County mosquito districts keep asking us for a way to get larvicide granules onto marsh and ditches that their trucks can't reach, and some would spread fertiliser with the same machine off season. I want a battery-powered, multi-rotor granule-spreading drone for them, about 120 a year. It carries 22 kg of granules, up to 6 mm in size and about 1.05 kg a litre. It lays a 7 m swath from 3 m up. The rate must be adjustable in flight, from shut to a full hopper in two minutes, and nobody should have to poke the hopper to empty it.

Loaded, it should hover for 9 minutes on 8 kW, from packs that suit our 14-cell chargers (51.8 V). Keep take-off under 70 kg and thrust at 1.8 times the weight or more. If one motor quits, it still has to come down under control. It flies programmed tracks, so it must hold its height over reeds and see obstacles ahead and behind. Open, it has to fit a 3.2 m launch pad. For the trailer one person folds it without tools, to 1.7 m square and 0.8 m high. It lands on levees sloping 10 degrees, sometimes hard, so count on three times its weight. It lives in sun and rain. A liquid kit may follow, so leave places for hoses and nozzles on the arms.

We have our own machine shop, sheet metal, printers and assembly benches. Outside we buy castings, extrusions, forgings, composites, mouldings of every kind, rubber, springs, gears, circuit boards and finishing.

# The design

## What 22 kg in the air asks for

I budget 38.4 kg ready to fly: 26 kg of aircraft and two packs of 6.2 kg. Take-off is then 60.4 kg, or 592 N. The granules need 22 / 1.05 = 21 litres. Hopper and chute hold about 31, which leaves room for a heap.

| Rotors, within 3.2 m | With one motor dead | Verdict |
|---|---|---|
| 4 | no balanced set is left | out |
| 6 of up to 1.04 m | its opposite idles; four carry 148 N each, 83% of the 178 N that a 1.8 ratio asks | less hover power, but little left for control |
| 8 of 762 mm | the other seven rebalance, yaw included; the busiest carry about 105 N with a centred load, 70% of 150 N | chosen |

Eight rotors share 592 N, so 74 N each. Momentum theory gives 602 W a rotor. At 60% overall efficiency that is 1,000 W each, or 8.0 kW.

## Four forks, eight folding branches

Eight separate arms would need eight roots round a frame 390 mm wide. I use four stems on the diagonals, each with a fork 500 mm from the middle. Branches leave it 40 degrees to each side and reach 620 mm to the shaft. The span over the blades is 2.87 m. Rotors on one fork stand 797 mm apart, which leaves 35 mm between discs.

Branches can't fold downward: it is 583 mm from pivot to rotor, and the arms lie only 454 mm up. They swing sideways instead. Two facing branches would meet beside the frame, so four fold to 100 degrees and four to 65. With the blades trailed, that makes about 1.5 m square.

A hand-turned collar locks each joint. It wedges over a 6 degree cone on the fork, and seven turns free it.

## From propeller to frame

At full thrust, 150 N:

- **Branch**, carbon tube 40 x 37: 150 N x 468 mm at the sleeve's end / 1,683 mm³ = 42 MPa.
- **Stem**, 40 x 46 x 2 aluminium: 300 N x 709 mm at the outer node bolt / 2,421 mm³ through the holes = 88 MPa, with no help from the casting. 6061-T6 yields at about 275; fatigue at the holes has still to be worked out.
- **Bearings**: two 6001 in one bore. A clip under the lower one takes the thrust, and a wave spring preloads the pair.

| Drive | Needs | Has |
|---|---|---|
| Rotor, hovering | 850 W at 3,370 rpm = 2.4 N m; front pair 2.6 | 2.5 rated |
| Rotor, full thrust | 4.9 N m | 5 peak |
| Disc | 0.18 kg/s x 10.6 m/s x 0.078 m = 0.15 N m | 0.25 |
| Gate | 0.57 m of granules over the 120 mm wheel = 66 N; x 0.5 x 0.04 m = 1.3 N m | 2 rated, 5.4 peak |
| Stirrer | about 1.9 N m, brim-full | 2 rated, limited to 2.4 |

The front pair works harder because the heap lies 140 mm ahead of the middle. A central chute would avoid that, but it would push the packs out to the ends. I keep packs and bus bars in the middle, close to all four stems, and fill in front.

## Getting granules out, and 7 m wide

A drop bar can't be wider than the 3.2 m pad, so a spinning disc throws the granules. It is 156 mm across and runs at up to 1,300 rpm. A gate wheel with two windows turns 60 degrees over a fixed plate. Its servo turns 180 degrees, so the gears are 78 to 26.

The hopper floor slopes at 34 degrees. At 45 it would lose about 5 litres, and damp granules could still bridge. A worm motor therefore turns a stirrer at 10 rpm, with a spring wire that reaches 148 mm from the axis. That circle covers about 40% of the hopper's plan; granules further out must slide after it.

The spreader's board has a sealed room. The gears' room beside it drains.

## Power and leads

Two 14-cell packs of 18 Ah hold 1,865 Wh. Using 80% at 8 kW gives 11 minutes. Each plug carries 77 A in the hover and 232 A at full throttle, against 180 A rated and 360 A peak. The plugs lie inside the ring of propellers, so the radio's kill command stops the rotors first; pulling both plugs is the hard stop once they stand.

Two copper bars feed a 4 mm² pair to each motor controller. These leads run inside stem, fork and branch, with slack in the tube for folding. Payload and sensor leads pass outside the hopper to the hub board and modules under the tail cover. Flight computer, radio, radars, level sensors and satellite receiver are bought.

## Standing on a levee

Two bent-tube skids stand 604 mm apart on foam sleeves. Fore and aft the sleeves reach 288 mm from the middle. The load moves the centre of mass 51 mm forward, and it lies under 500 mm up, so the machine tips at atan(237/500) = 25 degrees. In a level landing at three times the weight, each front sleeve takes 1,777 N / 2 x (188 + 51) / 376 = 565 N. Taken as a beam on its two clamps, the skid sees about 565 N x 106 mm / 464 mm³ = 129 MPa. The sleeve also stands 95 mm outside its clamp, which puts 54 N m on the leg there. On a slope one skid can take the whole blow: 2 x 129 = 258 MPa before the added mass, too close to the yield of about 275. The skids need a thicker wall, not yet worked out.

## How the pieces are made at 120 aircraft a year

| Pieces | Material | Process, and what it asks |
|---|---|---|
| Nodes, forks, hinge sleeves, pods, brace corners | A356 | investment cast; seats, lands, threads and bolt holes are machined |
| Beams, stems, braces, rails | 6061-T6 | sawn and drilled in jigs |
| Skids | 6061-T6 | bent soft, then aged |
| Collars, bells; shafts | 6061-T6; stainless 303 | turned, related diameters in one chucking |
| Decks, tray, shield | 5052-H32, 2 mm | laser-cut, bent where needed |
| Blades, disc, spreader housing and shell | PA6-GF30 | injection moulded with draft |
| Bus housing | PA6-GF30 V0 | moulded; wire ways drilled |
| Nose and corner covers, catches; tail cover | ASA | moulded; thermoformed |
| Hopper, chute | HDPE | rotomoulded shut, then cut open |
| Lid, its hinge, chute sleeve, sensor mounts | ASA | printed; lightly loaded |
| Bus bars | tinned copper | laser-cut and drilled |
| Gate wheel, pinion | acetal, 6061-T6 | hobbed |
| Seals | foam, felt | laser-cut |

## Assembly and service

1. Bond and screw nodes to beams; hang the battery tray and bus box.
2. Bond in the stems, lay on the decks, bolt through, then fit the forks.
3. Build the cradle round the hopper, clamp on the skids, and push their legs into the nodes.
4. Build the power units and branches; pin the branches into the forks, then wire and shut the bus box.
5. Tilt the spreader so that its wire enters the outlet, swing it up and turn its lock.
6. Fit chute, avionics and covers, then propellers and batteries.

For service the spreader comes off the same way, with the hopper emptied first. A plug in each branch lets a power unit come away.

## Check against the brief

The model that follows doesn't yet have the larger propellers, stronger motors and thicker skids asked for below. All three hold up its release, and the motors can't be chosen before the propellers.

| Target | Verdict |
|---|---|
| 22 kg of granules | met: 21 of about 31 litres |
| 9 min on 8 kW | power missed: 8.6 kW, for 10 min, by the sum over the pieces; 11 min at 8.0 kW only if the mass budget holds, with no margin on power; to be tested with larger propellers |
| 14-cell packs, 51.8 V | met |
| Take-off under 70 kg | met as modelled: 60.4 kg budgeted, 63.6 by the sum over the pieces; to be worked out again with the larger propellers, longer stems and stronger motors |
| Thrust 1.8 times weight | to be tested: 2.0 at 150 N a rotor, 1.9 at 63.6 kg; but 4,800 rpm at 100 rpm/V takes 48 of the 51.8 V before any loss, so the new motors' winding must be chosen for a drained pack |
| One motor dead | thrust suffices, but the busiest motors need 3.4 N m or more, over their continuous rating, so the stronger motors must be chosen to carry this load for the whole descent; control and heating to be tested |
| 7 m swath, two-minute emptying, no poking | to be tested |
| Adjustable rate, shut-off | gate turns 0 to 60 degrees; whether 6 mm granules pass a narrow opening evenly, and let it close, to be tested |
| Programmed tracks, height and obstacle sensing | RTK receiver and flight computer; radars below, ahead and behind; to be tested |
| 3.2 m open | met as modelled: 2.87 m; about 3.05 with eight evenly spaced propellers of 819 mm, and more if the added mass asks for larger ones, so to be worked out again |
| 1.7 m square, 0.8 m high, no tools | met as modelled: about 1.5 m and 0.68 m; to be worked out again with the larger propellers; nothing locks the branches when folded, so each aircraft needs eight straps, not in the model yet, which tie them down to the trailer for the road |
| 10 degree slope | met: tips at 25 |
| Landing at three times weight | skids about 129 MPa on level ground, but 258 or more on a slope, so open until they are thickened; slopes and the whole aircraft to be tested |
| Sun and rain | most electronics sealed, potted or under covers, motors open; to be tested |
| Liquid kit | met: hose rings on the branches, nozzle pads under the pods |

Weak spots; the first two must be cured, the others stay open:

- A sum over the pieces comes nearer 41.6 kg than 38.4. Hovering would then take about 8.6 kW, over the target, for 10 minutes. The propellers must grow to at least 762 x 8.6 / 8.0 = 819 mm, with the branches spread to about 44 degrees, because the rotors on one fork stand only 797 mm apart, and with the forks further out on longer stems, because longer branches would fold into the next fork; stems, forks, folded size and the mass that this adds have to be worked out.
- The front motors hover above their continuous 2.5 N m until the hopper has partly emptied. At 41.6 kg the front four start above it, the front pair at about 2.8. They could overheat in flight, so all eight motors must be rated higher: at least 2.8 x 819 / 762 = 3.0 N m continuous and 4.9 x 819 / 762 = 5.3 N m peak with the larger propellers, plus what the added mass asks.
- The stirrer has hardly any torque to spare when the hopper is brim-full; it needs a stronger worm motor.
- The disc's screws clear the ground by only 30 mm, and granules pass a few millimetres over the skid sleeves. A hard landing can crush some 16 mm of foam and bend the skids too, so what clearance remains must be worked out, and the legs lengthened if it is too little.

design.py (build123d, millimetres) builds the pieces and their assembly, and ends with product, the parts list, where each made piece names the folder of its shop programs. Its other words: bodies: what moves as one, the first standing still; joins: how the copies of a body hold; joints: a tree, each at 0 in the pose drawn; stops: copies that meet at the end of a range; couples: gears, screws, belts and cables; cables: drawn only; order: each copy with the way it comes from, and how far; show: about six seconds of the product at work; limbs: a latch, tab or flap that bends as part of its piece; carries: the load of its use; yearly: how many are made in a year; spec: the ratings, loads, sizes and flows of such a product; drives: what moves each axis; tools: tool points with their payload; balances: it walks, flies, swims or balances. Part 1 of 4:

FILE: design.py
"""Eight-rotor granule-spreading drone: four forked folding arms, a hopper with a filling chute, and a disc spreader."""
import math
from collections import defaultdict, namedtuple
from functools import cache

from build123d import *


UP, DOWN = (0, 0, 1), (0, 0, -1)
SIDES = (1, -1)
CORNERS = [(1, 1), (-1, 1), (-1, -1), (1, -1)]
PITCH = {3: 0.5, 4: 0.7, 5: 0.8, 6: 1.0, 8: 1.25, 12: 1.5}
TAP_DRILL = {3: 2.5, 4: 3.3, 5: 4.2, 6: 5.0, 8: 6.8}
CLEAR = {2.9: 3.2, 3: 3.4, 3.5: 3.9, 4: 4.5, 5: 5.5, 6: 6.6}
PILOT = {2.9: 2.3, 3.5: 2.8}
CLINCH_HOLE, STANDOFF_HOLE, RIVET_NUT_D = 5.4, 4.2, 6
BOX_DRAFT, ROOT_R = 0.5, 0.6  # on the polished walls of moulded housings, and at the roots of their bosses and ribs

# A drilled hole: mouth, direction, finished size, depth, length of thread, and whether it is reamed.
Drilled = namedtuple("Drilled", "at along d depth thread reamed", defaults=(0, False))
# A flange of a sheet piece: middle of its root, heading from +y, width, bend angle, outline, cut-outs, further flanges.
Flap = namedtuple("Flap", "at heading width angle outline cutouts flaps", defaults=((), ()))


def tan(degrees):
    return math.tan(math.radians(degrees))


def polar(radius, degrees):
    return radius * math.cos(math.radians(degrees)), radius * math.sin(math.radians(degrees))


def rect(x0, x1, y0, y1, r=0):
    return [(x0, y0, r), (x1, y0, r), (x1, y1, r), (x0, y1, r)]


def hexagon(across_flats):
    return [polar(across_flats / math.sqrt(3), 60 * k) for k in range(6)]


def tab(width, length, r):
    return [(-width / 2, 0), (width / 2, 0), (width / 2, length, r), (-width / 2, length, r)]


def both_x(half):
    """An outline from its half at +x."""
    return [*half, *[(-p[0], *p[1:]) for p in reversed(half) if p[0]]]


def both_y(half):
    """An outline from its half at +y."""
    return [*half, *[(p[0], -p[1], *p[2:]) for p in reversed(half) if p[1]]]


def grown(outline, by):
    """An anticlockwise outline with every side moved outward; the corner radii follow."""
    result = []
    for before, corner, after in zip([outline[-1], *outline], outline, [*outline[1:], outline[0]]):
        here = Vector(corner[:2])
        a, b = (here - Vector(before[:2])).normalized(), (Vector(after[:2]) - here).normalized()
        moved = here + Vector(a.Y + b.Y, -a.X - b.X) * (by / (1 + a.dot(b)))
        radius = corner[2] + by * math.copysign(1, a.cross(b).Z) if any(corner[2:]) else 0
        result.append((moved.X, moved.Y, radius))
    return result


def point(frame, *xyz):
    return tuple((frame * Pos(*xyz)).position)


def heading(frame, *xyz):
    return tuple((frame * Pos(*xyz)).position - frame.position)


def sunk(frame, d, depth, x=0, y=0):
    """A hole drilled into the face that a frame stands on."""
    return Drilled(point(frame, x, y, 0), heading(frame, *DOWN), d, depth)


# ---- Skeleton
ARM_Z = 454                     # axis of stems and branches over the ground
FORK_R = 500                    # middle of the aircraft to the middle of a fork
STEM_HEADINGS = (45, 135, 225, 315)
BRANCH_ANGLE, BRANCH_L = 40, 620
FOLD_RANGE = 100
PROP_D = 762
ROTOR_POSES = [(64, 4), (11, -8), (41, 2), (41, -4), (118, -1), (179, 13), (37, 12), (139, 10)]

# ---- Centre frame
SHEET_T, BEND_R = 2, 2
BEAM_W, BEAM_H, BEAM_WALL, BEAM_R = 30, 60, 2, 3
SIDE_BEAM_X, SIDE_BEAM_HALF = 180, 130
CROSS_BEAM_Y, CROSS_BEAM_HALF = 110, 95
FRAME_TOP = ARM_Z + BEAM_H / 2
DECK_TOP = FRAME_TOP + SHEET_T
SPIGOT_L, SPIGOT_PLAY, SPIGOT_SCREWS = 40, 0.2, (10, 30)  # the play round spigots and stems is the bond line of their epoxy
DUCT, DUCT_ENDS = rect(-10, 10, -20, 20, 3), (126, 168)  # cable way through a spigot
GROMMET_HOLE, GROMMET_BORE = 40, 34
STEM = both_y(both_x([(20, 13, 3), (10, 23, 3)]))
STEM_WALL, STEM_PLAY, STEM_FROM, STEM_PAST = 2, 0.2, 205, 12
STEM_L = FORK_R + STEM_PAST - STEM_FROM
NODE_BOLTS, NODE_END, NODE_DUCT_FROM = (222, 266), 290, 158
NODE_RECESS = [(159, 134, 1), (191, 134, 2), (191, 166, 1)]  # cores out the crotch between side beam and stem
FORK_BOLTS = (-42, 3)
DIAGONAL = Plane((0, 0, 0), (-1, 1, 0), (1, 1, 0))
ALONG_X = Plane.YZ
ALONG_Y = Plane((0, 0, 0), (-1, 0, 0), (0, 1, 0))
CROSS_BEAM = Plane((0, CROSS_BEAM_Y, 0), (0, 1, 0), (1, 0, 0))
SIDE_BEAM = Plane((SIDE_BEAM_X, 0, 0), (-1, 0, 0), (0, 1, 0))
LEG_X, LEG_Y, LEG_BOSS_D, LEG_MOUTH, LEG_TOP, LEG_BOLT_Z = 148, 200, 30, -38, 14, -8
LEG_BOLT = Pos(LEG_X, LEG_Y, LEG_BOLT_Z) * DIAGONAL.location * Pos(0, 0, LEG_BOSS_D / 2 + 1)
NODE_HOLES = [
    *[Drilled((*polar(r, 45), BEAM_H / 2), DOWN, CLEAR[5], BEAM_H + 1) for r in NODE_BOLTS],
    *[Drilled((*at, s * (BEAM_H / 2 - BEAM_WALL - SPIGOT_PLAY)), (0, 0, -s), 5, 13, 10) for k in SPIGOT_SCREWS for s in SIDES
      for at in ((SIDE_BEAM_X, SIDE_BEAM_HALF - k), (CROSS_BEAM_HALF - k, CROSS_BEAM_Y))],
    Drilled((LEG_X, LEG_Y, BEAM_H / 2), DOWN, 4, 12, 9.5),
    sunk(LEG_BOLT, CLEAR[5], LEG_BOSS_D + 3)]
SIDE_BEAM_HOLES, CROSS_BEAM_HOLES = (
    [Drilled((e * (half - k), 0, s * BEAM_H / 2), (0, 0, -s), CLEAR[5], 5) for s in SIDES for e in SIDES for k in SPIGOT_SCREWS]
    for half in (SIDE_BEAM_HALF, CROSS_BEAM_HALF))
SPACER_D, SPACER_WALL = 10, 2  # a tube bonded across the stem keeps each bolt from crushing the joint
LINER_L, LINER_LEG, LINER_LIP, LINER_T = 22, 3.5, 1, 2  # rubber edge trim keeps the leads off the stem's sawn end
STEM_HOLES = [Drilled((r - STEM_FROM, 0, s * STEM[1][1]), (0, 0, -s), SPACER_D + 0.1, 5)
              for s in SIDES for r in (*NODE_BOLTS, *[FORK_R + x for x in FORK_BOLTS])]
BAND_R, BAND_W, BAND_EAR, BAND_SLIT = 340, 8, 7, (-4, -2)
BAND_HOLES, RING_HOLES = ([Drilled((-BAND_EAR, y, BAND_W / 2), (1, 0, 0), CLEAR[2.9], 3.2), Drilled((BAND_EAR, y, BAND_W / 2), (-1, 0, 0), PILOT[2.9], 9.2)]
                          for y in (29.5, -26))

# ---- Fork and folding joint; along a branch from the fork's middle, +y away from the twin branch
FORK_HALF_H, CLEVIS_HALF, FORK_MOUTH = 28, 20, -62
CLEVIS_RELIEF, LAND_D, SPOT_FACE_D = 0.5, 15, 16  # only a land round each pivot is machined
FORK_FACE, TONGUE_END, TONGUE_FLAT = 48, 65, 15
TONGUE_R, TONGUE_TAPER, TONGUE_HALF = 24.7, 6, 17  # the collar has 4 mm in hand, 0.42 across, for casting scatter and wear
PIVOT_X, PIVOT_Y, KNUCKLE_R = 37, 20, 10
PIN_D, BUSH_OD, BUSH_L, BUSH_FLANGE = 8, 10, 10, 1
KNUCKLE_HALF = CLEVIS_HALF - BUSH_FLANGE - 0.1
LOCK_D, LOCK_PITCH, LOCK_FROM, LOCK_TURNS = 45, 2, 68, 7  # M45 x 2
TUBE_FROM, SLEEVE_END, SLEEVE_NECK_D, SLEEVE_THROAT, SLEEVE_BORE, THROAT_ROUND = 92, 152, 37, 24, 32, 1.5
COLLAR_FROM, COLLAR_L, COLLAR_D = 52, 58, 53
FLUTES, FLUTE_D, FLUTE_DEPTH, FLUTE_L = 16, 12, 0.7, 38
TUBE_D, TUBE_BORE, BOND_LINE = 40, 37, 0.1
TUBE_PIN_X, TUBE_PIN_D, TUBE_PIN_L = 140, 4, 4  # a flush pin on top clocks the tube on its sleeve
ANTENNA_X, FORK_DRAIN = 36, rect(-4.5, 4.5, -12, 12, 1)
PILLAR_RECESSES, TONGUE_RECESSES = ([[(x, s * y, r) for x, y, r in recess] for s in SIDES] for recess in (
    [(-13, 13, 2), (26, 13, 2), (18, 29, 2), (2, 33, 3), (-13, 21, 2)], [(31, 13, 2), (48, 13, 2), (28, 38, 2), (23, 30, 2)]))
RECESS_FLOOR, FORK_PILLARS = FORK_HALF_H - 3, [(1, s * 27) for s in SIDES]  # a pillar on each side of the socket joins the clevises' ears
FORK_PIVOTS = [point(Rot(0, 0, s * BRANCH_ANGLE), PIVOT_X, s * PIVOT_Y, 0)[:2] for s in SIDES]
FOLDED = Pos(*FORK_PIVOTS[0]) * Rot(0, 0, BRANCH_ANGLE + FOLD_RANGE)
FORK_HOLES = [
    *[Drilled((x, 0, FORK_HALF_H), DOWN, 5.1, 2 * FORK_HALF_H + 1) for x in FORK_BOLTS],
    *[Drilled((*at, FORK_HALF_H), DOWN, PIN_D, 2 * FORK_HALF_H + 2, reamed=True) for at in FORK_PIVOTS],
    *[Drilled((ANTENNA_X, 0, s * FORK_HALF_H), (0, 0, -s), 8, 19, 15) for s in SIDES]]
SLEEVE_HOLES = [Drilled((PIVOT_X, PIVOT_Y, KNUCKLE_HALF), DOWN, BUSH_OD, 2 * CLEVIS_HALF, reamed=True), Drilled((TUBE_PIN_X, 0, TUBE_BORE / 2 - BOND_LINE), DOWN, TUBE_PIN_D, TUBE_BORE + 1)]
PIN_L, PIN_THREAD, PIN_NUT = 55, 11, 6  # ISO 7379 shoulder screw
PIN_NUT_Z = PIN_L - FORK_HALF_H  # the ear is spot-faced, so that the nut seats on the shoulder
COLLAR_MOUTH_R = TONGUE_R - (COLLAR_FROM - FORK_FACE) * tan(TONGUE_TAPER)
COLLAR_OUTSIDE = [(COLLAR_D / 2 - 0.5, 0), (COLLAR_D / 2, 0.5), (COLLAR_D / 2, 42), (25, 50), (25, COLLAR_L - 0.5), (24.5, COLLAR_L)]
COLLAR_CONE = [(COLLAR_MOUTH_R + 0.4, 0), (COLLAR_MOUTH_R - 0.5 * tan(TONGUE_TAPER), 0.5), *[(COLLAR_MOUTH_R - 15 * tan(TONGUE_TAPER), z) for z in (15, 18)]]
COLLAR_RELIEF, COLLAR_TAIL_R = (LOCK_D / 2 + 0.2, 40, 46), TUBE_D / 2 + 0.3
DRAG_CORD, DRAG_GROOVE = 2.5, (TUBE_D / 2 + 2, 51, 54.15)  # an O-ring drags on the tube, so that a slack collar cannot run back
RING_AT, RING_W = 305, BAND_W
ARM_PLUG_AT, POWER_LEAD_D, SIGNAL_LEAD_D, LEAD_PITCH = 550, 4.5, 3, 6  # the plug lies in the tube's mouth
SLACK_WAVES, SLACK_STEP, SLACK_SWING = 8, 38, 15  # the leads snake in the tube, and give the 35 mm that folding draws

# ---- Power unit; z from the branch's axis, +x away from the fork
MOTOR_D, POD_HALF, POD_WALL, POD_DECK = 88, 12, 3, 8
NECK_D, NECK_END, NECK_FLOOR, SLIT_W, SLIT_END = 46, -98, -53, 1.5, -72
TUBE_L = BRANCH_L + NECK_FLOOR - TUBE_FROM
BEARING_BORE, BEARING_SPLIT, BEARING_OD, BEARING_W, BEARING_SEAT = 12, 17.1, 28, 8, 27.99  # 6001 in M7
PRELOAD_H = 2  # both bearings lie in one bore; a wave spring on the upper inner ring preloads them
BEARING_SPACER, INNER_SPACER = (27.9, 25, 12), (15.8, 12.5, 11.85)  # outside, bore, length; the inner one leaves that ring its travel
BEARINGS_Z = (POD_DECK, POD_DECK + BEARING_W + BEARING_SPACER[2])
SEAT_TOP = BEARINGS_Z[1] + BEARING_W
POST_D, POST_TOP, STATOR_Z, STATOR_D, STATOR_H = 34, 38, 16, 81, 20
BELL_UNDER, BELL_STEP, BELL_TOP, MAGNET_BORE = 40, 42, 46, 82
BELL_TOP_SIDE = [(28, BELL_TOP), (MOTOR_D / 2 - 0.7, BELL_STEP + 2), (MOTOR_D / 2, BELL_STEP + 1.3), (MOTOR_D / 2, BELL_STEP)]
BELL_UNDERSIDE = [(8, POST_TOP), (8, BELL_UNDER), (MAGNET_BORE / 2 - 0.4, BELL_UNDER), (MAGNET_BORE / 2 - 0.03, BELL_UNDER + 0.4), (MAGNET_BORE / 2 - 0.03, BELL_STEP)]
BELL_BORE, SHAFT_D, JOURNAL_D, SHAFT_HEAD_D, CLIP_GROOVE, CLIP_T = 11.98, 12.01, 11.99, 17.95, 10, 1.2  # pressed in the bell, g6 in the bearings
SHAFT_PROFILE = [(0, 4), (5.4, 4), (JOURNAL_D / 2, 5), (JOURNAL_D / 2, POST_TOP - 1), (SHAFT_D / 2, POST_TOP), (SHAFT_D / 2, BELL_TOP),
                 (SHAFT_HEAD_D / 2, BELL_TOP), (SHAFT_HEAD_D / 2, BELL_TOP + 3), (0, BELL_TOP + 3)]
VENTS, VENT_D = [polar(31, 45 * k + 22.5) for k in range(8)], 15
HUB_SCREWS = [(11 * a, 11 * b) for a, b in CORNERS]  # 4 x M3 on the 31 mm propeller circle
COVER_SCREWS = [polar(37, a) for a in (0, 115, -115)]
CLAMP_SCREWS, EAR_TOP, EAR_UNDER = [(x, s * 26.5) for x in (-91, -81) for s in SIDES], 4, -7
CLOCK_X, CLOCK_SEAT = -84, 25.5  # a screw under the neck enters the tube, and sets the rotor's axis upright
TUBE_HOLES = [Drilled((x - TUBE_FROM - TUBE_L / 2, 0, s * TUBE_D / 2), (0, 0, -s), d, 3) for x, s, d in ((TUBE_PIN_X, 1, TUBE_PIN_D), (BRANCH_L + CLOCK_X, -1, 4.2))]
LAMP_X, LAMP_SCREW_Y, LAMP_WIRE = -40, 18, (-43.5, 0)
PHASE_WIRES, PHASE_D, PHASE_POST_Y = [(x, 31) for x in (-3, 6, 15)], POWER_LEAD_D, 11  # the phases come down beside the controller to its screw terminals
LAMP_BOARD, LAMP_PAD_Y, BOARD_T, MOULD_WALL = (14, 23), 1.6, 1.6, 2
ESC_FACE, POD_BULKHEAD, POD_WINDOW = -18, -27, rect(-13, 13, -POD_DECK, POD_DECK, 2)
ESC_SCREWS, ESC_PAD, ESC_PAD_H = [polar(23, a) for a in (120, 300)], rect(ESC_FACE, 28, -24, 24, 6), 0.5  # the controller lies on a faced pad, in thermal paste
COVER_EDGE, NOZZLE_PAD = POD_BULKHEAD - POD_WALL, rect(-9, 9, -16, 16, 5)
LENS_ROOM = [(0, rect(-7.7, 7.7, -12.4, 12.4, 1)), (12, rect(-5.4, 5.4, -12, 12, 1.5))]
BLADE_PIVOT, BLADE_ROOT_R, BLADE_ROOT_T, BLADE_STOP, WASHER_T = 37, 14, 6.5, 114.5, 2
WAVE_GAP = 0.7  # a wave spring in this gap sets each blade's folding friction
HUB_BASE, HUB_BORE, BLADE_PLATE_T = 9.5, 18, 3
HUB_H = HUB_BASE + BLADE_ROOT_T + 2 * WASHER_T + WAVE_GAP
BLADE_PIN_D, PIN_HEAD_D, PIN_HEAD_T, PIN_SPIGOT_D = 10, 12, 1.5, 8  # each blade swings on a plain pin that hub and plate hold in double shear
BLADE_PIN = [(PIN_HEAD_D / 2 - 0.2, 0.2), (PIN_HEAD_D / 2 - 0.2, PIN_HEAD_T), (BLADE_PIN_D / 2 + 0.02, PIN_HEAD_T), (BLADE_PIN_D / 2 + 0.02, HUB_BASE - 0.5), (BLADE_PIN_D / 2 - 0.02, HUB_BASE),
             (BLADE_PIN_D / 2 - 0.02, HUB_H), (PIN_SPIGOT_D / 2 - 0.02, HUB_H), (PIN_SPIGOT_D / 2 - 0.02, HUB_H + 2.4), (PIN_SPIGOT_D / 2 - 0.32, HUB_H + 2.7)]
BLADE_PIN_HOLE, BLADE_PIVOTS = Drilled((0, 0, BLADE_PIN[-1][1]), DOWN, 5, 16, 12), [(s * BLADE_PIVOT, 0) for s in SIDES]
HUB_OUTLINE = both_y(both_x([(BLADE_PIVOT + 11, 10, 9), (18, 17, 10)]))
HUB_BLOCK = rect(-16, 16, -16, 16, 5)
# Blade stations from the pivot: span, leading edge, trailing edge, pitch angle, thickness, edge land, rise.
BLADE_ROWS = [(26, BLADE_ROOT_R, -BLADE_ROOT_R, 0, BLADE_ROOT_T, BLADE_ROOT_T, 0), (82, 13, -40, 22, 4.5, 1.1, 0), (135, 14, -39, 16, 4.2, 1.1, 1),
              (230, 13, -28, 11, 3.1, 1.1, 6), (PROP_D / 2 - BLADE_PIVOT, 8, -12, 7.5, 1.7, 1.1, 15)]
BLADE_STEPS = 20
AEROFOIL = [(0, 0), (0.08, 0.6), (0.3, 1), (0.65, 0.65), (1, 0)]  # share of the chord, share of the thickness

# ---- Landing gear and cradle
SKID_D, SKID_WALL, SKID_BEND, SKID_X, SKID_Y, SKID_LEAN = 22, 1.5, 66, 302, 446, 23.5
FOAM_D, FOAM_L, FOAM_Y = 55, 200, 188
FOAM_WALL = (FOAM_D - SKID_D + 1) / 2
SKID_Z = FOAM_D / 2
SKID_FOOT, SKID_KNEE = Vector(SKID_X, SKID_Y, SKID_Z), Vector(LEG_X, LEG_Y, SKID_Z + (SKID_X - LEG_X) / tan(SKID_LEAN))
SKID_PATH = both_y([(LEG_X, LEG_Y, ARM_Z + LEG_TOP), tuple(SKID_KNEE), tuple(SKID_FOOT)])
SKID_HOLES = [sunk(Pos(LEG_X, s * LEG_Y, ARM_Z + LEG_BOLT_Z) * Rot(0, 0, s * 45) * Rot(0, 90, 0) * Pos(0, 0, SKID_D / 2), CLEAR[5], SKID_D + 2) for s in SIDES]
BRACE_D, BRACE_Y, BRACE_Z, BRACE_HALF, BRACE_SCREW_X = 20, 285, 246, 168, 157
RAIL_D, RAIL_X, RAIL_Z, RAIL_HALF, RAIL_SCREW_Y = 18, 180, 244, 302, 268
CORNER_PAD, CLAMP_GAP, CLAMP_SCREW_Y, CAP_EAR = 15, 0.4, 19, 6.4
LEG_CLAMP = Plane(SKID_FOOT + (SKID_KNEE - SKID_FOOT) * ((BRACE_Z - SKID_Z) / (SKID_KNEE.Z - SKID_Z)), (1, 0, tan(SKID_LEAN)), SKID_KNEE - SKID_FOOT)
CRADLE_PLAY, CRADLE_BOLT_HOLE = 0.2, 4.1  # braces and rails are cross-bolted through both walls
BRACE_HOLES = [Drilled((s * BRACE_SCREW_X, 0, -BRACE_D / 2), UP, CRADLE_BOLT_HOLE, BRACE_D + 1) for s in SIDES]
RAIL_HOLES = [Drilled((s * RAIL_SCREW_Y, 0, -RAIL_D / 2), UP, CRADLE_BOLT_HOLE, RAIL_D + 1) for s in SIDES]
LEG_SPLIT = LEG_CLAMP.location * ALONG_X.location
CORNER_HOLES = [Drilled((BRACE_SCREW_X, BRACE_Y, BRACE_Z - CORNER_PAD), UP, CRADLE_BOLT_HOLE, 2 * CORNER_PAD + 1),
                Drilled((RAIL_X, RAIL_SCREW_Y, RAIL_Z - CORNER_PAD), UP, CRADLE_BOLT_HOLE, CORNER_PAD),
                Drilled((RAIL_X, RAIL_SCREW_Y, RAIL_Z + RAIL_D / 2), UP, 4, 10.5, 9),
                *[Drilled(point(LEG_SPLIT, s * CLAMP_SCREW_Y, 0, -CLAMP_GAP), heading(LEG_SPLIT, *DOWN), 4, 10, 8.5) for s in SIDES]]
CAP_HOLES = [Drilled((CAP_EAR, s * CLAMP_SCREW_Y, 0), (-1, 0, 0), CLEAR[4], CAP_EAR + 1) for s in SIDES]
HANGER_Y, HANGER_T, HANGER_SCREW_Z, HANGER_FOOT = 68, 10, 224, 5  # the hangers locate the hopper and hold it down

# ---- Hopper, chute and lid
TANK_WALL, HOPPER_TOP, HOPPER_DRAFT = 3, 345, 1.5
HOPPER_PLAN = both_y(both_x([(165, 196, 26), (130, 208, 12), (130, 243, 28), (90, 283, 28)]))
SLOPE, SLOPE_R, SLOPE_Z = 34, 62, 140
SHOULDER_Y, SHOULDER_Z = (86, 140), RAIL_Z + RAIL_D / 2  # four moulded shoulders lay the hopper's weight on the rails
SHOULDER = [(150, SHOULDER_Z), (RAIL_X + 8, SHOULDER_Z), (RAIL_X + 8, SHOULDER_Z + 16), (150, SHOULDER_Z + 54)]
OUTLET_R, OUTLET_Z, BAYONET_Z, BAYONET_HEADINGS = 61.2, 106.5, 126, (90, 225, 315)
CHUTE_Y, CHUTE_FOOT, CHUTE_TOP, CHUTE_DRAFT, SLEEVE_TOP = -203, 375, 668, 3, 408
CHUTE_PLAN = both_y(both_x([(131, 37, 24), (87, 81, 24)]))
CHUTE_SIDE, CHUTE_FRONT = CHUTE_PLAN[0][0], CHUTE_PLAN[1][1]
SEAL_T, SEAL_GAP = 3, 2  # foam seals are squeezed by a third
NECK_TOP, ROTO_PLAY = CHUTE_FOOT - SEAL_GAP, 0.8
LID_Z, LID_T, LID_RANGE = CHUTE_TOP + SEAL_GAP, 6, 110
LID_KNUCKLE, LID_LUG, LID_PIN_D, LID_PIN_HALF = 15, 50, 3, 53
LID_CLIP, LID_GROOVE = (2.3, 6, 0.6), (LID_LUG + 0.3, LID_LUG + 1)  # DIN 6799
LID_HINGE, LID_TAIL = (CHUTE_FRONT + 10, LID_Z + LID_T - 5), (12, -3)
CATCH_X, CATCH_W, CATCH_BEND = 52, 28, 8
UNLATCHED = {"catch 1": CATCH_BEND, "catch 2": CATCH_BEND}


def on_wall(azimuth, reach, z, lean, aside=0):
    """A frame on a wall: z out of it, y up along it. lean: how far the wall overhangs."""
    return Rot(0, 0, azimuth) * Pos(reach, aside, z) * Rot(0, lean, 0) * ALONG_X.location


def on_slope(azimuth, reach):
    return on_wall(azimuth, reach, SLOPE_Z + (reach - SLOPE_R) * tan(SLOPE), 90 - SLOPE)


def waist(z):
    """How far chute and neck lie inside the chute's rim at a height; they are narrowest where they meet."""
    return (CHUTE_TOP - CHUTE_FOOT - abs(z - CHUTE_FOOT)) * tan(CHUTE_DRAFT)


def on_chute(azimuth, z, aside):
    reach = CHUTE_FRONT if azimuth % 180 else CHUTE_SIDE
    return on_wall(azimuth, reach - waist(z), z, math.copysign(CHUTE_DRAFT, z - CHUTE_FOOT), aside)


CHUTE = Pos(0, CHUTE_Y, 0)
FILLER, THROAT, OUTLET = grown(CHUTE_PLAN, -7), [(x, y, 8) for x, y, _ in grown(CHUTE_PLAN, -20)], (0, 0, 104)
HANGER_WALL = HOPPER_PLAN[0][0] - (HOPPER_TOP - HANGER_SCREW_Z) * tan(HOPPER_DRAFT)
HANGER_SEATS = [on_wall(a, HANGER_WALL, HANGER_SCREW_Z, HOPPER_DRAFT, s * HANGER_Y) for a in (0, 180) for s in SIDES]
HANGER_SOLE = Pos(HANGER_WALL - RAIL_X, HANGER_SCREW_Z - RAIL_Z) * Rot(0, 0, -HOPPER_DRAFT)
HANGER_HOLES = [Drilled(point(HANGER_SOLE, 0, 0, HANGER_T / 2), heading(HANGER_SOLE, 1, 0, 0), CLEAR[4], HANGER_FOOT + 0.5),
                Drilled((0, 15.5, HANGER_T / 2), (0, -1, 0), 4, 11, 8.5)]
BAYONET_SEATS = [on_wall(a, OUTLET_R, BAYONET_Z, 0) for a in BAYONET_HEADINGS]
LEVEL_SEATS = [on_slope(a, 88) for a in (0, 180)]
RADAR_SEAT, RADAR_EAR_X, RADAR_EAR_T = on_slope(270, 226), 43, 5
SPARE_SEATS = [on_slope(270, 106) * Pos(s * 11, 0, 0) for s in SIDES]
NECK_SEATS, CHUTE_SEATS = ([on_chute(90 - 90 * s, z, 20 * s) for s in SIDES] for z in (CHUTE_FOOT - 14, CHUTE_FOOT + 17))
SLEEVE_LUG = on_wall(315, sum(CHUTE_PLAN[1][:2]) / math.sqrt(2) - waist(CHUTE_FOOT - 16), CHUTE_FOOT - 16, -CHUTE_DRAFT, 18)
CATCH_SEATS = [on_chute(270, CHUTE_TOP - 23, s * CATCH_X) for s in SIDES]
CATCH_HOOK = LID_Z + LID_T - CATCH_SEATS[0].position.Z + 0.1
HINGE_SEATS = [on_chute(90, CHUTE_TOP - 24, s * 20) for s in SIDES]
HOPPER_NUTS = [*HANGER_SEATS, *BAYONET_SEATS, *LEVEL_SEATS, *SPARE_SEATS, *[RADAR_SEAT * Pos(s * RADAR_EAR_X, 0, 0) for s in SIDES], *[CHUTE * s for s in NECK_SEATS]]
CHUTE_NUTS = [*CHUTE_SEATS, *CATCH_SEATS, *HINGE_SEATS]
HOPPER_HOLES, CHUTE_HOLES = ([sunk(seat, RIVET_NUT_D, 6) for seat in seats] for seats in (HOPPER_NUTS, CHUTE_NUTS))

# ---- Spreader; z from the ground
DISC_D, DISC_Z, DISC_T, DISC_HUB, VANES, VANE_TOP = 156, 32, 2.4, 36, 8, 55
VANE_T, DISC_BORE = 3, Drilled((0, 0, DISC_HUB), DOWN, 6.2, DISC_HUB - DISC_Z + 1)
DISH_FROM, DISH = 36, 10  # the dished floor throws 5 degrees upward, over the skids and their sleeves
SHIELD_Z, SHIELD_R = 63, 80
HOUSING_Z, HOUSING_R, HOUSING_BORE_R, HOUSING_TOP = SHIELD_Z + SHEET_T, 65, 62, 135
ORIFICE_Z, ORIFICE_T, GATE_T, GATE_RANGE = 92, 3, 5, 60
GATE_Z = ORIFICE_Z + ORIFICE_T + 0.1
MODULE, GATE_TEETH, PINION_TEETH, BACKLASH, PINION_T = 1.5, 78, 26, 0.15, 4.5
GATE_BORE, FELT_T, COUNTERSINK = 10.1, 8, 6.9
SPLINE = [polar(3 if k % 2 else 2.7, 7.2 * k) for k in range(50)]  # 25-tooth servo spline
STIRRER_T, STIRRER_GAP, STIRRER_SCREW_Z = 10, 12, 5.5  # the arm clears the gate by two of the largest granules
SEAM_HEADING, SEAM_LUG = -25, 6  # the barrel's two shells meet here; a hole in the seam lets a key reach the stirrer's screw, and rain out
SEAM, SEAM_RIB_R, SEAM_LUG_R, SEAM_LUG_TOP = Rot(0, 0, SEAM_HEADING), HOUSING_R + 2.5, HOUSING_R + 8, 101
CRAFT = SEAM.inverse()  # both shells are drawn as they lie in their moulds, with the seam along x; these are the aircraft's axes there
SEAM_SCREWS = [SEAM * Pos(s * (HOUSING_R + 3), -SEAM_LUG, z) * Rot(90, 0, 0) for s in SIDES for z in (85, 97)]
SEAM_CORINGS, SEAM_PILOT = [(HOUSING_Z + 2.5, 81), (89, 93)], 13.5
COLLAR_Z, COLLAR_END, LEDGE_R, LEDGE_T = 117, 44, 59.5, 2.5  # the collar ends at the drive box, and a ledge carries the orifice plate
BAYONET_SLOT, BAYONET_REACH = [(-3, -2.5, 2), (17.5, -2.5, 2), (17.5, 12), (10.5, 12), (10.5, 2.2), (-3, 2.2, 2)], 16
BAYONET_SLIDES = [Plane(CRAFT * seat * Pos(0, 0, 2.5) * Rot(0, skew, 0)) for seat, skew in zip(BAYONET_SEATS, (-25, 20, 20))]  # each slot runs along its slide
PINION_WINDOW, INSERT_BOSS, INSERT_BOSS_H = rect(5, 38, GATE_Z - 1.5, 105, 1), 8, 10
SWEEP_D, SWEEP_L, SWEEP_RISE, SWEEP_SOCKET = 3, 170, 25, 15  # a spring wire sweeps the funnel from side wall to side wall, over the rivet nuts
SWEEP = Pos(-6, 41, STIRRER_T / 2) * Rot(0, 0, SWEEP_RISE)  # the floor of its socket in the stirrer's head
SWEEP_HEAD = [(SWEEP_SOCKET, -5, 1), (SWEEP_SOCKET, 9, 1), (0, 9, 1)]
STIRRER_HOLES = [Drilled((0, 0, STIRRER_T / 2), (0, 1, 0), 6, STIRRER_GAP + 3, reamed=True), Drilled((-10, STIRRER_SCREW_Z, STIRRER_T / 2), (1, 0, 0), 4, 11, 9.5),
                 Drilled(point(SWEEP, SWEEP_SOCKET, 0, 0), heading(SWEEP, -1, 0, 0), SWEEP_D + 0.1, SWEEP_SOCKET),
                 Drilled(point(SWEEP, SWEEP_SOCKET / 2, SWEEP_HEAD[2][1], 0), heading(SWEEP, 0, -1, 0), 4, 11, 9.5)]
SWING, SWING_R = 20, 150  # the spreader comes off by tilting about a line under the sweep's tip
PINION_Z, STIRRER_Z = GATE_Z + 0.2, GATE_Z + GATE_T + 0.3
KEY_HOLE = (0, STIRRER_Z + STIRRER_SCREW_Z, 6)
SERVO = Pos(*polar(MODULE * (GATE_TEETH + PINION_TEETH) / 2, 45)) * Rot(0, 0, 135)
SERVO_SCREWS, SERVO_EAR_Z = [(10 + 24 * a, 5 * b) for a, b in CORNERS], 84
WINDOWS = [[(s * x, s * y, r) for x, y, r in both_y([(55, 0, 12), (49, 22, 4), (26, 11, 4)])] for s in SIDES]
DRIVE_BOX, BOX_WALL, BOX_TOP, BOX_LID_T = rect(-58, 81, 26, 108, 6), 2.4, 105, 3
BOX_SCREWS, BOX_EAR = [(-52, 54), (74.5, 32.5), (74.5, 101.5), (23, 101.5), (-50, 112)], [(-55, 100), (-45, 100), (-45, 114.5), (-47.5, 117), (-52.5, 117), (-55, 114.5)]
BOARD_ROOM = [(16.5, 42.4), (16.5, 102.4, 1.2), (19, 102.4, 1.2), (19, 105.6, 1.2), (-55.6, 105.6, 2), (-55.6, 58, 2), (-48, 58, 3), (-48, 42.4)]  # sealed
GEAR_ROOM = [(19.5, 28.4), (70.5, 28.4, 2), (70.5, 36.5, 3), (78.6, 36.5, 2), (78.6, 97.5, 2), (70.5, 97.5, 3), (70.5, 105.6, 2), (27, 105.6, 2), (27, 97.5, 3),
             (19.5, 97.5, 2)]  # drained
BOX_CORING = [(-56, 31, 1.6), (-50.4, 41, 1), (-50.4, 50.5, 1), (-56, 50.5, 1)]  # from below, between the board's room and the seam
TUNNEL, TUNNEL_LEAN = rect(-17, 17, -16.5, 66.8, 1.5), 30  # for the stirrer's motor; its end leans, so that a drill reaches the seals' seats
GEAR_DRAINS, LEAD_SEAL_D, LEAD_SEAL_L, THIN_LEAD_D = [(45, 97), (61, 97)], 7, 3, 1.4
TUNNEL_END = Pos(0, 67.2, 87.5) * Rot(TUNNEL_LEAN - 90, 0, 0)
LEAD_SEALS = {"disc": TUNNEL_END * Pos(-14, 0), "stirrer": TUNNEL_END, "servo": Pos(16.5, 91, 94) * Rot(0, 0, 90) * Rot(-90, 0, 0)}
HOUSING_SCREWS = [*[polar(70, a) for a in (-30, -90, -150)], (-42, 60), (68, 70)]
SHELL_FEET, FOOT_CORING_D = [point(CRAFT, *at, 0)[:2] for at in HOUSING_SCREWS[:3]], 6
FOOT_CORINGS = [(x, -math.sqrt((HOUSING_R - 1.5) ** 2 - x ** 2)) for x, _ in SHELL_FEET[1:]]  # behind the feet
ORIFICE_SCREWS = [(0, -54), (-24, 49), (24, 49)]
WORM_SCREWS = [(-9, -9), (9, -9), (-9, 24), (9, 24)]
DISC_MOTOR_SCREWS, DISC_SCREWS = ([polar(r, 45 + 90 * k) for k in range(4)] for r in (12.5, 9))
SPREADER_BOARD, SPREADER_BOARD_AT, SPREADER_BOARD_HOLES = (68, 34), (-19, 87, 75), [(-30, -13), (30, 13), (-30, 13), (30, -13)]
SPREADER_PORTS = {"hub": (-16.5, 7), "disc": (-18.5, -8), "stirrer": (19, -11), "servo": (21.3, 12.5)}
SPREADER_GLAND, GLAND_D, GLAND_NUT_T, GLAND_WALL = Pos(DRIVE_BOX[0][0] - 0.15, 91, 94) * Rot(0, -90, 0), 12, 3, BOX_WALL + 0.3
HOUSING_HOLES = [sunk(CRAFT * SPREADER_GLAND, GLAND_D + 0.3, GLAND_WALL + 0.3), *[sunk(CRAFT * seat, LEAD_SEAL_D, LEAD_SEAL_L + 0.3) for seat in LEAD_SEALS.values()]]
SHIELD_OUTLINE = [(-SHIELD_R, -SHIELD_R, SHIELD_R - 1), (SHIELD_R, -SHIELD_R, SHIELD_R - 10), (SHIELD_R, SHIELD_R - 4), (SHIELD_R - 4, SHIELD_R - 4),
                  (SHIELD_R - 4, SHIELD_R), (-60, SHIELD_R), (-SHIELD_R, 20, 30)]
SHIELD_CUTOUTS = [*[[(s * x, s * y, r) for x, y, r in both_y([(60, 0, 20), (49, 32, 10), (21, 44, 4)])] for s in SIDES],
                  *[(*at, CLEAR[3.5]) for at in HOUSING_SCREWS], *[(*at, CLEAR[3]) for at in DISC_MOTOR_SCREWS], (0, 16, 8)]
SHIELD_FLAPS = [Flap((8, SHIELD_R), 0, 136, -90, tab(136, 25, 2)),
                Flap((SHIELD_R, 33), -90, 86, -90, [(-43, 0), (43, 0), (43, 8, 2), (-43, 27, 2)])]

# ---- Battery bay
BATTERY, BATTERY_X, BATTERY_HANDLE_X, BATTERY_LEAD_D = (108, 182, 210), 86, 40, 10  # the tray's walls guide the packs
STRAP_X, STRAP_W, STRAP_T = CROSS_BEAM_HALF - SPIGOT_SCREWS[0], 38, 1.5
TRAY_Z = 355
TRAY_FLOOR = TRAY_Z + SHEET_T
TRAY_X, TRAY_Y = BATTERY_X + BATTERY[0] / 2 + 0.5, CROSS_BEAM_Y - BEAM_W / 2 - 0.2 - SHEET_T - BEND_R
TRAY_WALL, TRAY_W = FRAME_TOP - TRAY_FLOOR - 2 * BEND_R, 2 * CROSS_BEAM_HALF - 2
BUS_SCREW_Y, BUS_DRAINS = 56, [(23, 0), (-23, 0), (0, 82), (0, -82)]
TRAY_OUTLINE = both_y(both_x([(TRAY_X, 70), (TRAY_X - 4, 70), (TRAY_X - 4, TRAY_Y - 3, 6), (TRAY_W / 2, TRAY_Y - 3), (TRAY_W / 2, TRAY_Y)]))
TRAY_CUTOUTS = [*[rect(a * BATTERY_X - 38, a * BATTERY_X + 38, b * 36 - 26, b * 36 + 26, 10) for a, b in CORNERS],
                *[(0, s * BUS_SCREW_Y, CLINCH_HOLE) for s in SIDES], *[(*at, 6) for at in BUS_DRAINS], (0, 0, 14)]  # the last clears the bus housing's sprue mark
TRAY_LIP = Flap((0, TRAY_WALL), 0, TRAY_W, -90, tab(TRAY_W, 25, 4),
                [(s * (CROSS_BEAM_HALF - k), BEAM_W / 2 + 0.2 - BEND_R, 6) for s in SIDES for k in SPIGOT_SCREWS])
TRAY_FLAPS = [*[Flap((s * TRAY_X, 0), -90 * s, 140, 90, tab(140, 30, 10)) for s in SIDES],
              *[Flap((0, s * TRAY_Y), 90 - 90 * s, TRAY_W, 90, tab(TRAY_W, TRAY_WALL, 0),
                     [rect(-24, 24, 68, TRAY_WALL - 5, 12), *[rect(e * 58 - 24, e * 58 + 24, 16, 100, 10) for e in SIDES]], [TRAY_LIP]) for s in SIDES]]
BUS_BOX, BUS_H, BUS_COVER_T, BUS_BED = rect(-31, 31, -90.5, 90.5, 4), 165, 4, 135
BUS_COVER_SCREWS, BUS_RIM, BUS_STOP_D, PORT_SEAL_T = [(25 * a, 84 * b) for a, b in CORNERS], BUS_H - SEAL_GAP, 6.5, 5
BAR_X, BAR_W, BAR_T, BAR_HALF, BAR_SCREW_Y, TERMINALS, STUD_L = 11, 14, 4, 70, 46, (-36, -18, 0, 18, 36), 15
CARRIER_T, CARRIER_SCREWS, LUG_T, LUG_REACH, LUG_DROP = 4, [(24 * a, 75 * b) for a, b in CORNERS], 1.5, 11.5, 18
BUS_WALL, BUS_FLOOR, BUS_BOSS, BUS_BOSS_H = 2.2, 3, 7, 13
BUS_FLUTE_X, BUS_FLUTES = 21.5, [(71.5, BUS_BED), (80.5, BUS_RIM)]  # each corner is drawn in under the bosses of the carrier's and the cover's screws
BUS_PORTS = [on_wall(a, BUS_BOX[2][1] - (TRAY_FLOOR + BUS_RIM - ARM_Z) * tan(BOX_DRAFT), ARM_Z - TRAY_FLOOR, BOX_DRAFT) for a in (270, 90)]
BUS_HOLES = [sunk(port, GROMMET_BORE, BUS_WALL + 1) for port in BUS_PORTS]  # wire ways to the cross beams
BAR_TOP = BUS_BED + CARRIER_T + BAR_T
SOCKET_Y, SOCKET, SOCKET_H, PLUG_H, LOCK_WASHER_T = 61, rect(-22, 22, -10, 10, 5), 38, 55, 0.5
SOCKET_WINDOWS = [[(x, y + s * SOCKET_Y, r) for x, y, r in SOCKET] for s in SIDES]
BAR_HOLES = [*[Drilled((0, y, BAR_T), DOWN, 5, BAR_T + 1) for y in TERMINALS], *[Drilled((0, s * BAR_SCREW_Y, BAR_T), DOWN, 4, BAR_T + 3, BAR_T + 1.5) for s in SIDES]]

# ---- Decks, covers and avionics; the nose pieces are drawn pointing to +y
DECK_EAR = [(165, 135, 4), (207, 177, 8), (160, 232, 8)]
DECK_HOLES = [(s * x, y, d) for s in SIDES for x, y, d in (*[(*polar(r, 45), CLEAR[5]) for r in NODE_BOLTS], (LEG_X, LEG_Y, CLEAR[4]))]
NOSE_SCREWS = [(s * x, y) for s in SIDES for x, y in ((63, 10), (68, 55))]
NOSE_LAMP_HOLES = [(s * 30, y) for s in SIDES for y in (14, 54)]
NOSE_FLAP = Flap((0, 300), 0, 152, -105, tab(152, 63, 5), [*[(*at, CLINCH_HOLE) for at in NOSE_SCREWS], rect(-48, 48, 16, 48, 8)])
NOSE_DECK = both_x([(84, 279, 10), (125, 238, 10), (125, 135, 4), *DECK_EAR, (82, 296), (76, 296), (76, 300)])
NOSE_WALL, NOSE_BACK, NOSE_WELL_D, DRAFT = 2.4, 229, 14, 1
INSIDE_R, WELL_FLOOR_R = 1.2, 0.5  # inside corners of mouldings
SHUT_OFF = 3.5  # the nose's hem and the cheeks' edges lean where their moulds shut
# Nose sections: height, prow, crease, corner.
NOSE_ROWS = [(415, 303, (87, 292), (163, 250)), (514, 332, (74, 322), (173, 246)), (537, 324, (72, 314), (169, 240))]
NOSE_FOOT, NOSE_TOP = NOSE_ROWS[0][0], NOSE_ROWS[-1][0]
UNDER_HEM, HEM_PLANE = both_x([(180, -20), (180, 23), (87, 0)]), Plane(Pos(0, 288, NOSE_FOOT) * Rot(SHUT_OFF, 0, 0) * ALONG_Y.location)  # the hem rises toward the stems
CORNER_COVER_FOOT = [(128, 128), (198, 128), (198, 149), (221, 172), (167, 226), (128, 226)]
CORNER_COVER_CROWN = [(129, 134), (166, 134), (166, 160), (180, 174), (160, 222), (129, 222)]
CORNER_COVER_EAVE, CORNER_COVER_H, CORNER_COVER_WALL, CORNER_CHEEK = 16, 44, 2, rect(190, 260, 131.5, 170)

TAIL_HALF, TAIL_FROM, TAIL_TO, TAIL_RIM, TAIL_H, TAIL_WALL, GASKET_SPACER_D = 126, 131, 323, 16, 58, 2, 7
TAIL_SCREWS = [*[(s * (TAIL_HALF - 6), y) for s in SIDES for y in (TAIL_FROM + 9, 236, TAIL_TO - 9)], (0, TAIL_FROM + 6), (0, TAIL_TO - 6)]
TAIL_HOLES = [Drilled((*at, TAIL_WALL), DOWN, CLEAR[4], 4) for at in TAIL_SCREWS]
AVIONICS_DECK = both_x([(TAIL_HALF + 2, TAIL_FROM - 1), *DECK_EAR, (TAIL_HALF + 1, 250, 10), (TAIL_HALF + 1, TAIL_TO + 1, 3)])
EDGE_BREAK = 0.3  # on both faces of that deck's rim
DECK_GROMMET_Y, POWER_MODULE = 176, (38, 66, 22)
HUB_BOARD, HUB_BOARD_Y, HUB_BOARD_HOLES = (112, 48), 226, [(52 * a, 20 * b) for a, b in CORNERS]
HUB_ROWS = {-19: [f"motor {k + 1}" for k in range(8)], -9: ["spreader", "front radar", "left level", "right level", "height radar", "rear radar", "beacon", "compass"]}
HUB_PORTS = {name: (12 * k - 42, y) for y, names in HUB_ROWS.items() for k, name in enumerate(names)}
HUB_PORTS.update({"computer supply": (-21, 20), "computer outputs": (12, 0), "computer links": (20, 20), "radio": (49, 2), "GNSS": (49, 10)})
HUB_INLETS, STANDOFF_H = [(-50, 1), (-50, 11)], 8
OBSTACLE_RADAR, OBSTACLE_X, OBSTACLE_Y = (84, 56, 20), 211, 236
OBSTACLE_SCREWS = [(36 * a, 29 + 21 * b) for a, b in CORNERS]
RADAR_ARM = [(146, 158, 6), (158, 146, 6), (OBSTACLE_X + 42, OBSTACLE_Y - 12, 6), (OBSTACLE_X + 42, OBSTACLE_Y), (OBSTACLE_X - 42, OBSTACLE_Y), (OBSTACLE_X - 42, 181, 6)]
RADAR_ARM_HOLES = [(*polar(r, 45), CLEAR[5]) for r in NODE_BOLTS]
RADAR_FLAP = Flap((OBSTACLE_X, OBSTACLE_Y), 0, 84, -90, tab(84, 57, 4), [*[(*at, CLEAR[3]) for at in OBSTACLE_SCREWS], (0, 29, 12)])
HEIGHT_RADAR, HEIGHT_RADAR_SCREWS = Pos(0, -209, 212), [(s * 46, -10) for s in SIDES]
CAMERA, CAMERA_SOLE, INLINE_PLUG, PLUGGED_LEAD_D = Pos(190, 312, 286), 3, Pos(242, -221, 540), 6
SPREADER_PLUG = Pos(-138, 236, 320) * Rot(0, 0, 90) * Rot(0, -90, 0)


# ---- Features that the pieces share
def sketch(outline, plane=Plane.XY):
    """A closed outline of corners (x, y) or (x, y, radius); or a circle (x, y, diameter)."""
    with BuildSketch(plane) as drawn:
        if isinstance(outline, tuple):
            with Locations(outline[:2]):
                Circle(outline[2] / 2)
        else:
            clockwise = sum(a[0] * b[1] - a[1] * b[0] for a, b in zip(outline, [*outline[1:], outline[0]])) < 0
            Polygon(*[corner[:2] for corner in outline[::-1 if clockwise else 1]], align=None)
            for corner in outline:
                if any(corner[2:]):
                    fillet(drawn.vertices().sort_by_distance((*corner[:2], 0))[0], corner[2])
    return drawn.sketch


def pad(outline, z0, z1, plane=Plane.XY, mode=Mode.ADD):
    extrude(sketch(outline, plane.offset(min(z0, z1))), abs(z1 - z0), dir=plane.z_dir, mode=mode)


def pocket(outline, z0, z1, plane=Plane.XY):
    pad(outline, z0, z1, plane, Mode.SUBTRACT)


def bosses(places, d, z0, z1, plane=Plane.XY, mode=Mode.ADD):
    with Locations(*[plane.location * Pos(x, y, (z0 + z1) / 2) for x, y in places]):
        Cylinder(d / 2, abs(z1 - z0), mode=mode)


def bores(places, d, z0, z1, plane=Plane.XY):
    bosses(places, d, z0, z1, plane, Mode.SUBTRACT)


def turned(profile, plane=Plane.XY, mode=Mode.ADD):
    """Revolves corners (radius, height) about the plane's normal."""
    revolve(sketch(profile, Plane(plane.origin, plane.x_dir, -plane.y_dir)), Axis(plane.origin, plane.z_dir), mode=mode)


def tapered(levels, mode=Mode.ADD):
    """A ruled body through outlines at their heights."""
    loft([sketch(outline, Plane.XY.offset(z)).face() for z, outline in levels], ruled=True, mode=mode)


def drafted(outline, z0, z1, plane=Plane.XY, mode=Mode.ADD, tip=0):
    """A moulded pad or pocket that narrows from its outline at z0; tip rounds its far end."""
    with BuildPart(mode=Mode.PRIVATE) as block:
        pad(outline, z0, z1)
        draft([face for face in block.faces() if abs(face.normal_at().Z) < 0.5], Plane((0, 0, z0), z_dir=(0, 0, z1 - z0)), BOX_DRAFT)
        if tip:
            fillet(block.edges().group_by(Axis.Z)[-1 if z1 > z0 else 0], tip)
    add(plane.location * block.part, mode=mode)


def posts(places, d, z0, z1, plane=Plane.XY):
    """Moulded bosses that stand on a floor at z0, with draft and a rounded root."""
    root = d / 2 + (z1 - z0) * tan(BOX_DRAFT)
    for x, y in places:
        turned([(0, z0 - 1), (root + 1, z0 - 1), (root + 1, z0), (root, z0, ROOT_R), (d / 2, z1), (0, z1)], Plane(plane.location * Pos(x, y)))


def cored(places, d, z0, z1, plane=Plane.XY):
    """Blind holes on tapered core pins, from their mouths at z0; d holds at half their depth."""
    taper = abs(z1 - z0) * tan(BOX_DRAFT) / 2
    for x, y in places:
        turned([(0, z0), (d / 2 + taper, z0), (d / 2 - taper, z1, ROOT_R), (0, z1)], Plane(plane.location * Pos(x, y)), Mode.SUBTRACT)


def inside_corners(builder):
    """The edges at which two faces of a part meet in a sharp valley."""
    sides = defaultdict(list)
    for face in builder.faces():
        for edge in face.edges():
            sides[edge].append((face.normal_at(edge @ 0.5), edge % 0.5))
    return [edge for edge, (first, *others) in sides.items() if others and first[0].cross(others[0][0]).dot(first[1]) < -0.5]


def drill(holes):
    for hole in holes:
        r = (TAP_DRILL[hole.d] if hole.thread else hole.d) / 2
        mouth = [(hole.d / 2, -0.5), (hole.d / 2, hole.thread), (r, hole.thread)] if hole.thread else [(r, -0.5)]
        turned([(0, -0.5), *mouth, (r, hole.depth), (0, hole.depth + 0.6 * r)], Plane(hole.at, z_dir=hole.along), Mode.SUBTRACT)


def flap_frames(parent, flap):
    """The frames at a flange's root, on its bend axis, and where its flat begins."""
    root = parent * Pos(*flap.at) * Rot(0, 0, flap.heading)
    lift = SHEET_T + BEND_R if flap.angle > 0 else -BEND_R
    return root, root * Pos(0, 0, lift), root * Pos(0, 0, lift) * Rot(flap.angle, 0, 0) * Pos(0, 0, -lift)


def sheet(outline, cutouts=(), flaps=(), thickness=SHEET_T, frame=Location()):
    """A plate with its cut-outs and bent flanges."""
    pad(outline, 0, thickness, Plane(frame))
    for cutout in cutouts:
        pocket(cutout, 0, thickness, Plane(frame))
    for flap in flaps:
        root, axis, flat = flap_frames(frame, flap)
        edge = sketch(rect(-flap.width / 2, flap.width / 2, 0, thickness), Plane(root * Plane.XZ.location))
        revolve(edge, Axis(axis.position, heading(axis, math.copysign(1, flap.angle), 0, 0)), abs(flap.angle))
        sheet(flap.outline, flap.cutouts, flap.flaps, thickness, flat)


def gear(teeth):
    """An involute spur gear, 20 degrees, with a tooth on +x."""
    pitch_r = MODULE * teeth / 2
    base_r, root_r, tip_r = pitch_r * math.cos(math.radians(20)), pitch_r - 1.25 * MODULE, pitch_r + MODULE

    def involute(r):
        angle = math.acos(min(base_r / r, 1))
        return math.degrees(math.tan(angle) - angle)

    half = 90 / teeth - math.degrees(BACKLASH / 2 / pitch_r) + involute(pitch_r)
    flank = [(r, half - involute(r)) for r in (root_r, pitch_r, tip_r)]
    with BuildSketch() as drawn:
        with BuildLine():
            for k in range(teeth):
                at = 360 * k / teeth
                rising, falling = ([polar(r, at + s * a) for r, a in flank] for s in (-1, 1))
                ThreePointArc(*rising)
                Line(rising[-1], falling[-1])
                ThreePointArc(*falling[::-1])
                Line(falling[0], polar(root_r, at + 360 / teeth - flank[0][1]))
        make_face()
    return drawn.sketch


MIDDLE = [(0, 0)]
BEAM = rect(-BEAM_W / 2, BEAM_W / 2, -BEAM_H / 2, BEAM_H / 2, BEAM_R)


# ---- Centre frame
def make_side_beam():
    with BuildPart() as beam:
        pad(BEAM, -SIDE_BEAM_HALF, SIDE_BEAM_HALF, ALONG_X)
        pocket(grown(BEAM, -BEAM_WALL), -SIDE_BEAM_HALF, SIDE_BEAM_HALF, ALONG_X)
        drill(SIDE_BEAM_HOLES)
    return beam.part


def make_cross_beam():
    with BuildPart() as beam:
        pad(BEAM, -CROSS_BEAM_HALF, CROSS_BEAM_HALF, ALONG_X)
        pocket(grown(BEAM, -BEAM_WALL), -CROSS_BEAM_HALF, CROSS_BEAM_HALF, ALONG_X)
        bores(MIDDLE, GROMMET_HOLE, -BEAM_W, BEAM_W, ALONG_Y)
        drill(CROSS_BEAM_HOLES)
    return beam.part


@cache
def node_casting():
    half = BEAM_H / 2
    spigot = [(x, y, 2) for x, y, _ in grown(BEAM, -BEAM_WALL - SPIGOT_PLAY)]
    cross_stub = [(CROSS_BEAM_HALF, CROSS_BEAM_HALF), (131, CROSS_BEAM_HALF), (143, 107), (107, 143), (CROSS_BEAM_HALF, 131)]
    side_stub = [(160, SIDE_BEAM_HALF), (SIDE_BEAM_X + BEAM_W / 2, SIDE_BEAM_HALF), (SIDE_BEAM_X + BEAM_W / 2, 172), (184, 174), (152, 142)]
    with BuildPart() as node:
        pad(grown(STEM, 3.7), 170, NODE_END, DIAGONAL)
        pad(grown(STEM, 6.5), NODE_END - 8, NODE_END, DIAGONAL)
        pad(cross_stub, -half, half)
        pad(side_stub, -half, half)
        for plane, shoulder in ((CROSS_BEAM, CROSS_BEAM_HALF), (SIDE_BEAM, SIDE_BEAM_HALF)):
            tip = shoulder - SPIGOT_L
            loft([sketch(grown(spigot, g), plane.offset(z)).face() for g, z in ((-1, tip), (0, tip + 1.5), (0, shoulder))], ruled=True)
        bosses([polar(r, 45) for r in NODE_BOLTS], 16, -half, half)
        bosses([(LEG_X, LEG_Y)], LEG_BOSS_D, LEG_MOUTH, half)
        leg = Plane(Pos(LEG_X, LEG_Y) * Rot(0, 0, 45))
        pad(rect(-LEG_BOSS_D / 2 - 1, LEG_BOSS_D / 2 + 1, -6, 6), LEG_MOUTH, half, leg)  # flats for the leg bolt
        pad(rect(-12, 12, -28, -5), -half + 4, half - 4, leg)
        for s in SIDES:
            pocket([(x, y, 2) for x, y, _ in grown(cross_stub, -4)], s * (half - 6), s * half)
            pocket(NODE_RECESS, s * (half - 6), s * half)
        # Sockets for stem and leg, and the cable way into the cross beam
        pocket(grown(STEM, STEM_PLAY), STEM_FROM, NODE_END, DIAGONAL)
        loft([sketch(grown(STEM, STEM_PLAY + g), DIAGONAL.offset(NODE_END - 1 + g)).face() for g in (0, 1)], ruled=True, mode=Mode.SUBTRACT)
        pocket(grown(STEM, -STEM_WALL), NODE_DUCT_FROM, STEM_FROM, DIAGONAL)
        pocket(DUCT, CROSS_BEAM_HALF - SPIGOT_L, DUCT_ENDS[0], CROSS_BEAM)
        pocket(DUCT, SIDE_BEAM_HALF - SPIGOT_L, DUCT_ENDS[1], SIDE_BEAM)
        turned([(0, LEG_MOUTH), (SKID_D / 2 + 1, LEG_MOUTH), (SKID_D / 2 + 0.2, LEG_MOUTH + 1), (SKID_D / 2 + 0.2, LEG_TOP), (0, LEG_TOP)], leg, Mode.SUBTRACT)
    return node.part


@cache
def make_node():
    with BuildPart() as node:
        add(node_casting())
        drill(NODE_HOLES)
    return node.part


def other_hand(piece, about=Plane.YZ):
    with BuildPart() as twin:
        mirror(piece, about)
    return twin.part


def make_node_mirrored():
    return other_hand(make_node())


def make_stem():
    with BuildPart() as stem:
        pad(STEM, 0, STEM_L, ALONG_X)
        pocket(grown(STEM, -STEM_WALL), 0, STEM_L, ALONG_X)
        drill(STEM_HOLES)
    return stem.part


def make_stem_spacer():
    return make_tube(SPACER_D, SPACER_WALL, 2 * STEM[1][1])


def make_stem_liner():
    with BuildPart() as liner:
        pad([(-LINER_T, -LINER_LEG, 1), (0, -LINER_LEG), (0, 0), (LINER_LIP, 0), (LINER_LIP, LINER_T), (-LINER_T, LINER_T, LINER_T)], -LINER_L / 2, LINER_L / 2, Plane.XZ)
    return liner.part


def make_stem_band():
    with BuildPart() as band:
        pad(grown(STEM, 3.3), 0, BAND_W)
        pad(rect(-BAND_EAR, BAND_EAR, 24, 34, 1), 0, BAND_W)
        pocket(STEM, 0, BAND_W)
        pocket(rect(*BAND_SLIT, 20, 35), 0, BAND_W)
        drill(BAND_HOLES)
    return band.part


def make_nose_deck():
    with BuildPart() as deck:
        sheet(NOSE_DECK, DECK_HOLES, [NOSE_FLAP])
    return deck.part


def avionics_blank():
    with BuildPart() as deck:
        sheet(AVIONICS_DECK, DECK_HOLES)
        bores(TAIL_SCREWS, CLINCH_HOLE, 0, SHEET_T)
        bores([(x, HUB_BOARD_Y + y) for x, y in HUB_BOARD_HOLES], STANDOFF_HOLE, 0, SHEET_T)
        bores([(0, DECK_GROMMET_Y)], GROMMET_HOLE, 0, SHEET_T)
    return deck.part


def make_avionics_deck():
    with BuildPart() as deck:
        add(avionics_blank())
        chamfer([edge for face in deck.faces().filter_by(Plane.XY) for edge in face.outer_wire().edges()], EDGE_BREAK)
    return deck.part


def make_battery_tray():
    with BuildPart() as tray:
        sheet(TRAY_OUTLINE, TRAY_CUTOUTS, TRAY_FLAPS)
    return tray.part


def make_radar_bracket():
    with BuildPart() as bracket:
        sheet(RADAR_ARM, RADAR_ARM_HOLES, [RADAR_FLAP])
    return bracket.part


def bus_body(inset):
    """The bus housing's outside; with an inset, its room."""
    with BuildPart() as body:
        drafted(grown(BUS_BOX, -inset), BUS_RIM, BUS_FLOOR if inset else 0)
        for a, b in CORNERS:
            for y, top in BUS_FLUTES:
                drafted(grown(rect(*sorted((a * BUS_FLUTE_X, a * 40)), *sorted((b * y, b * 100))), inset), 0, top - BUS_WALL + inset, mode=Mode.SUBTRACT)
    return body.part
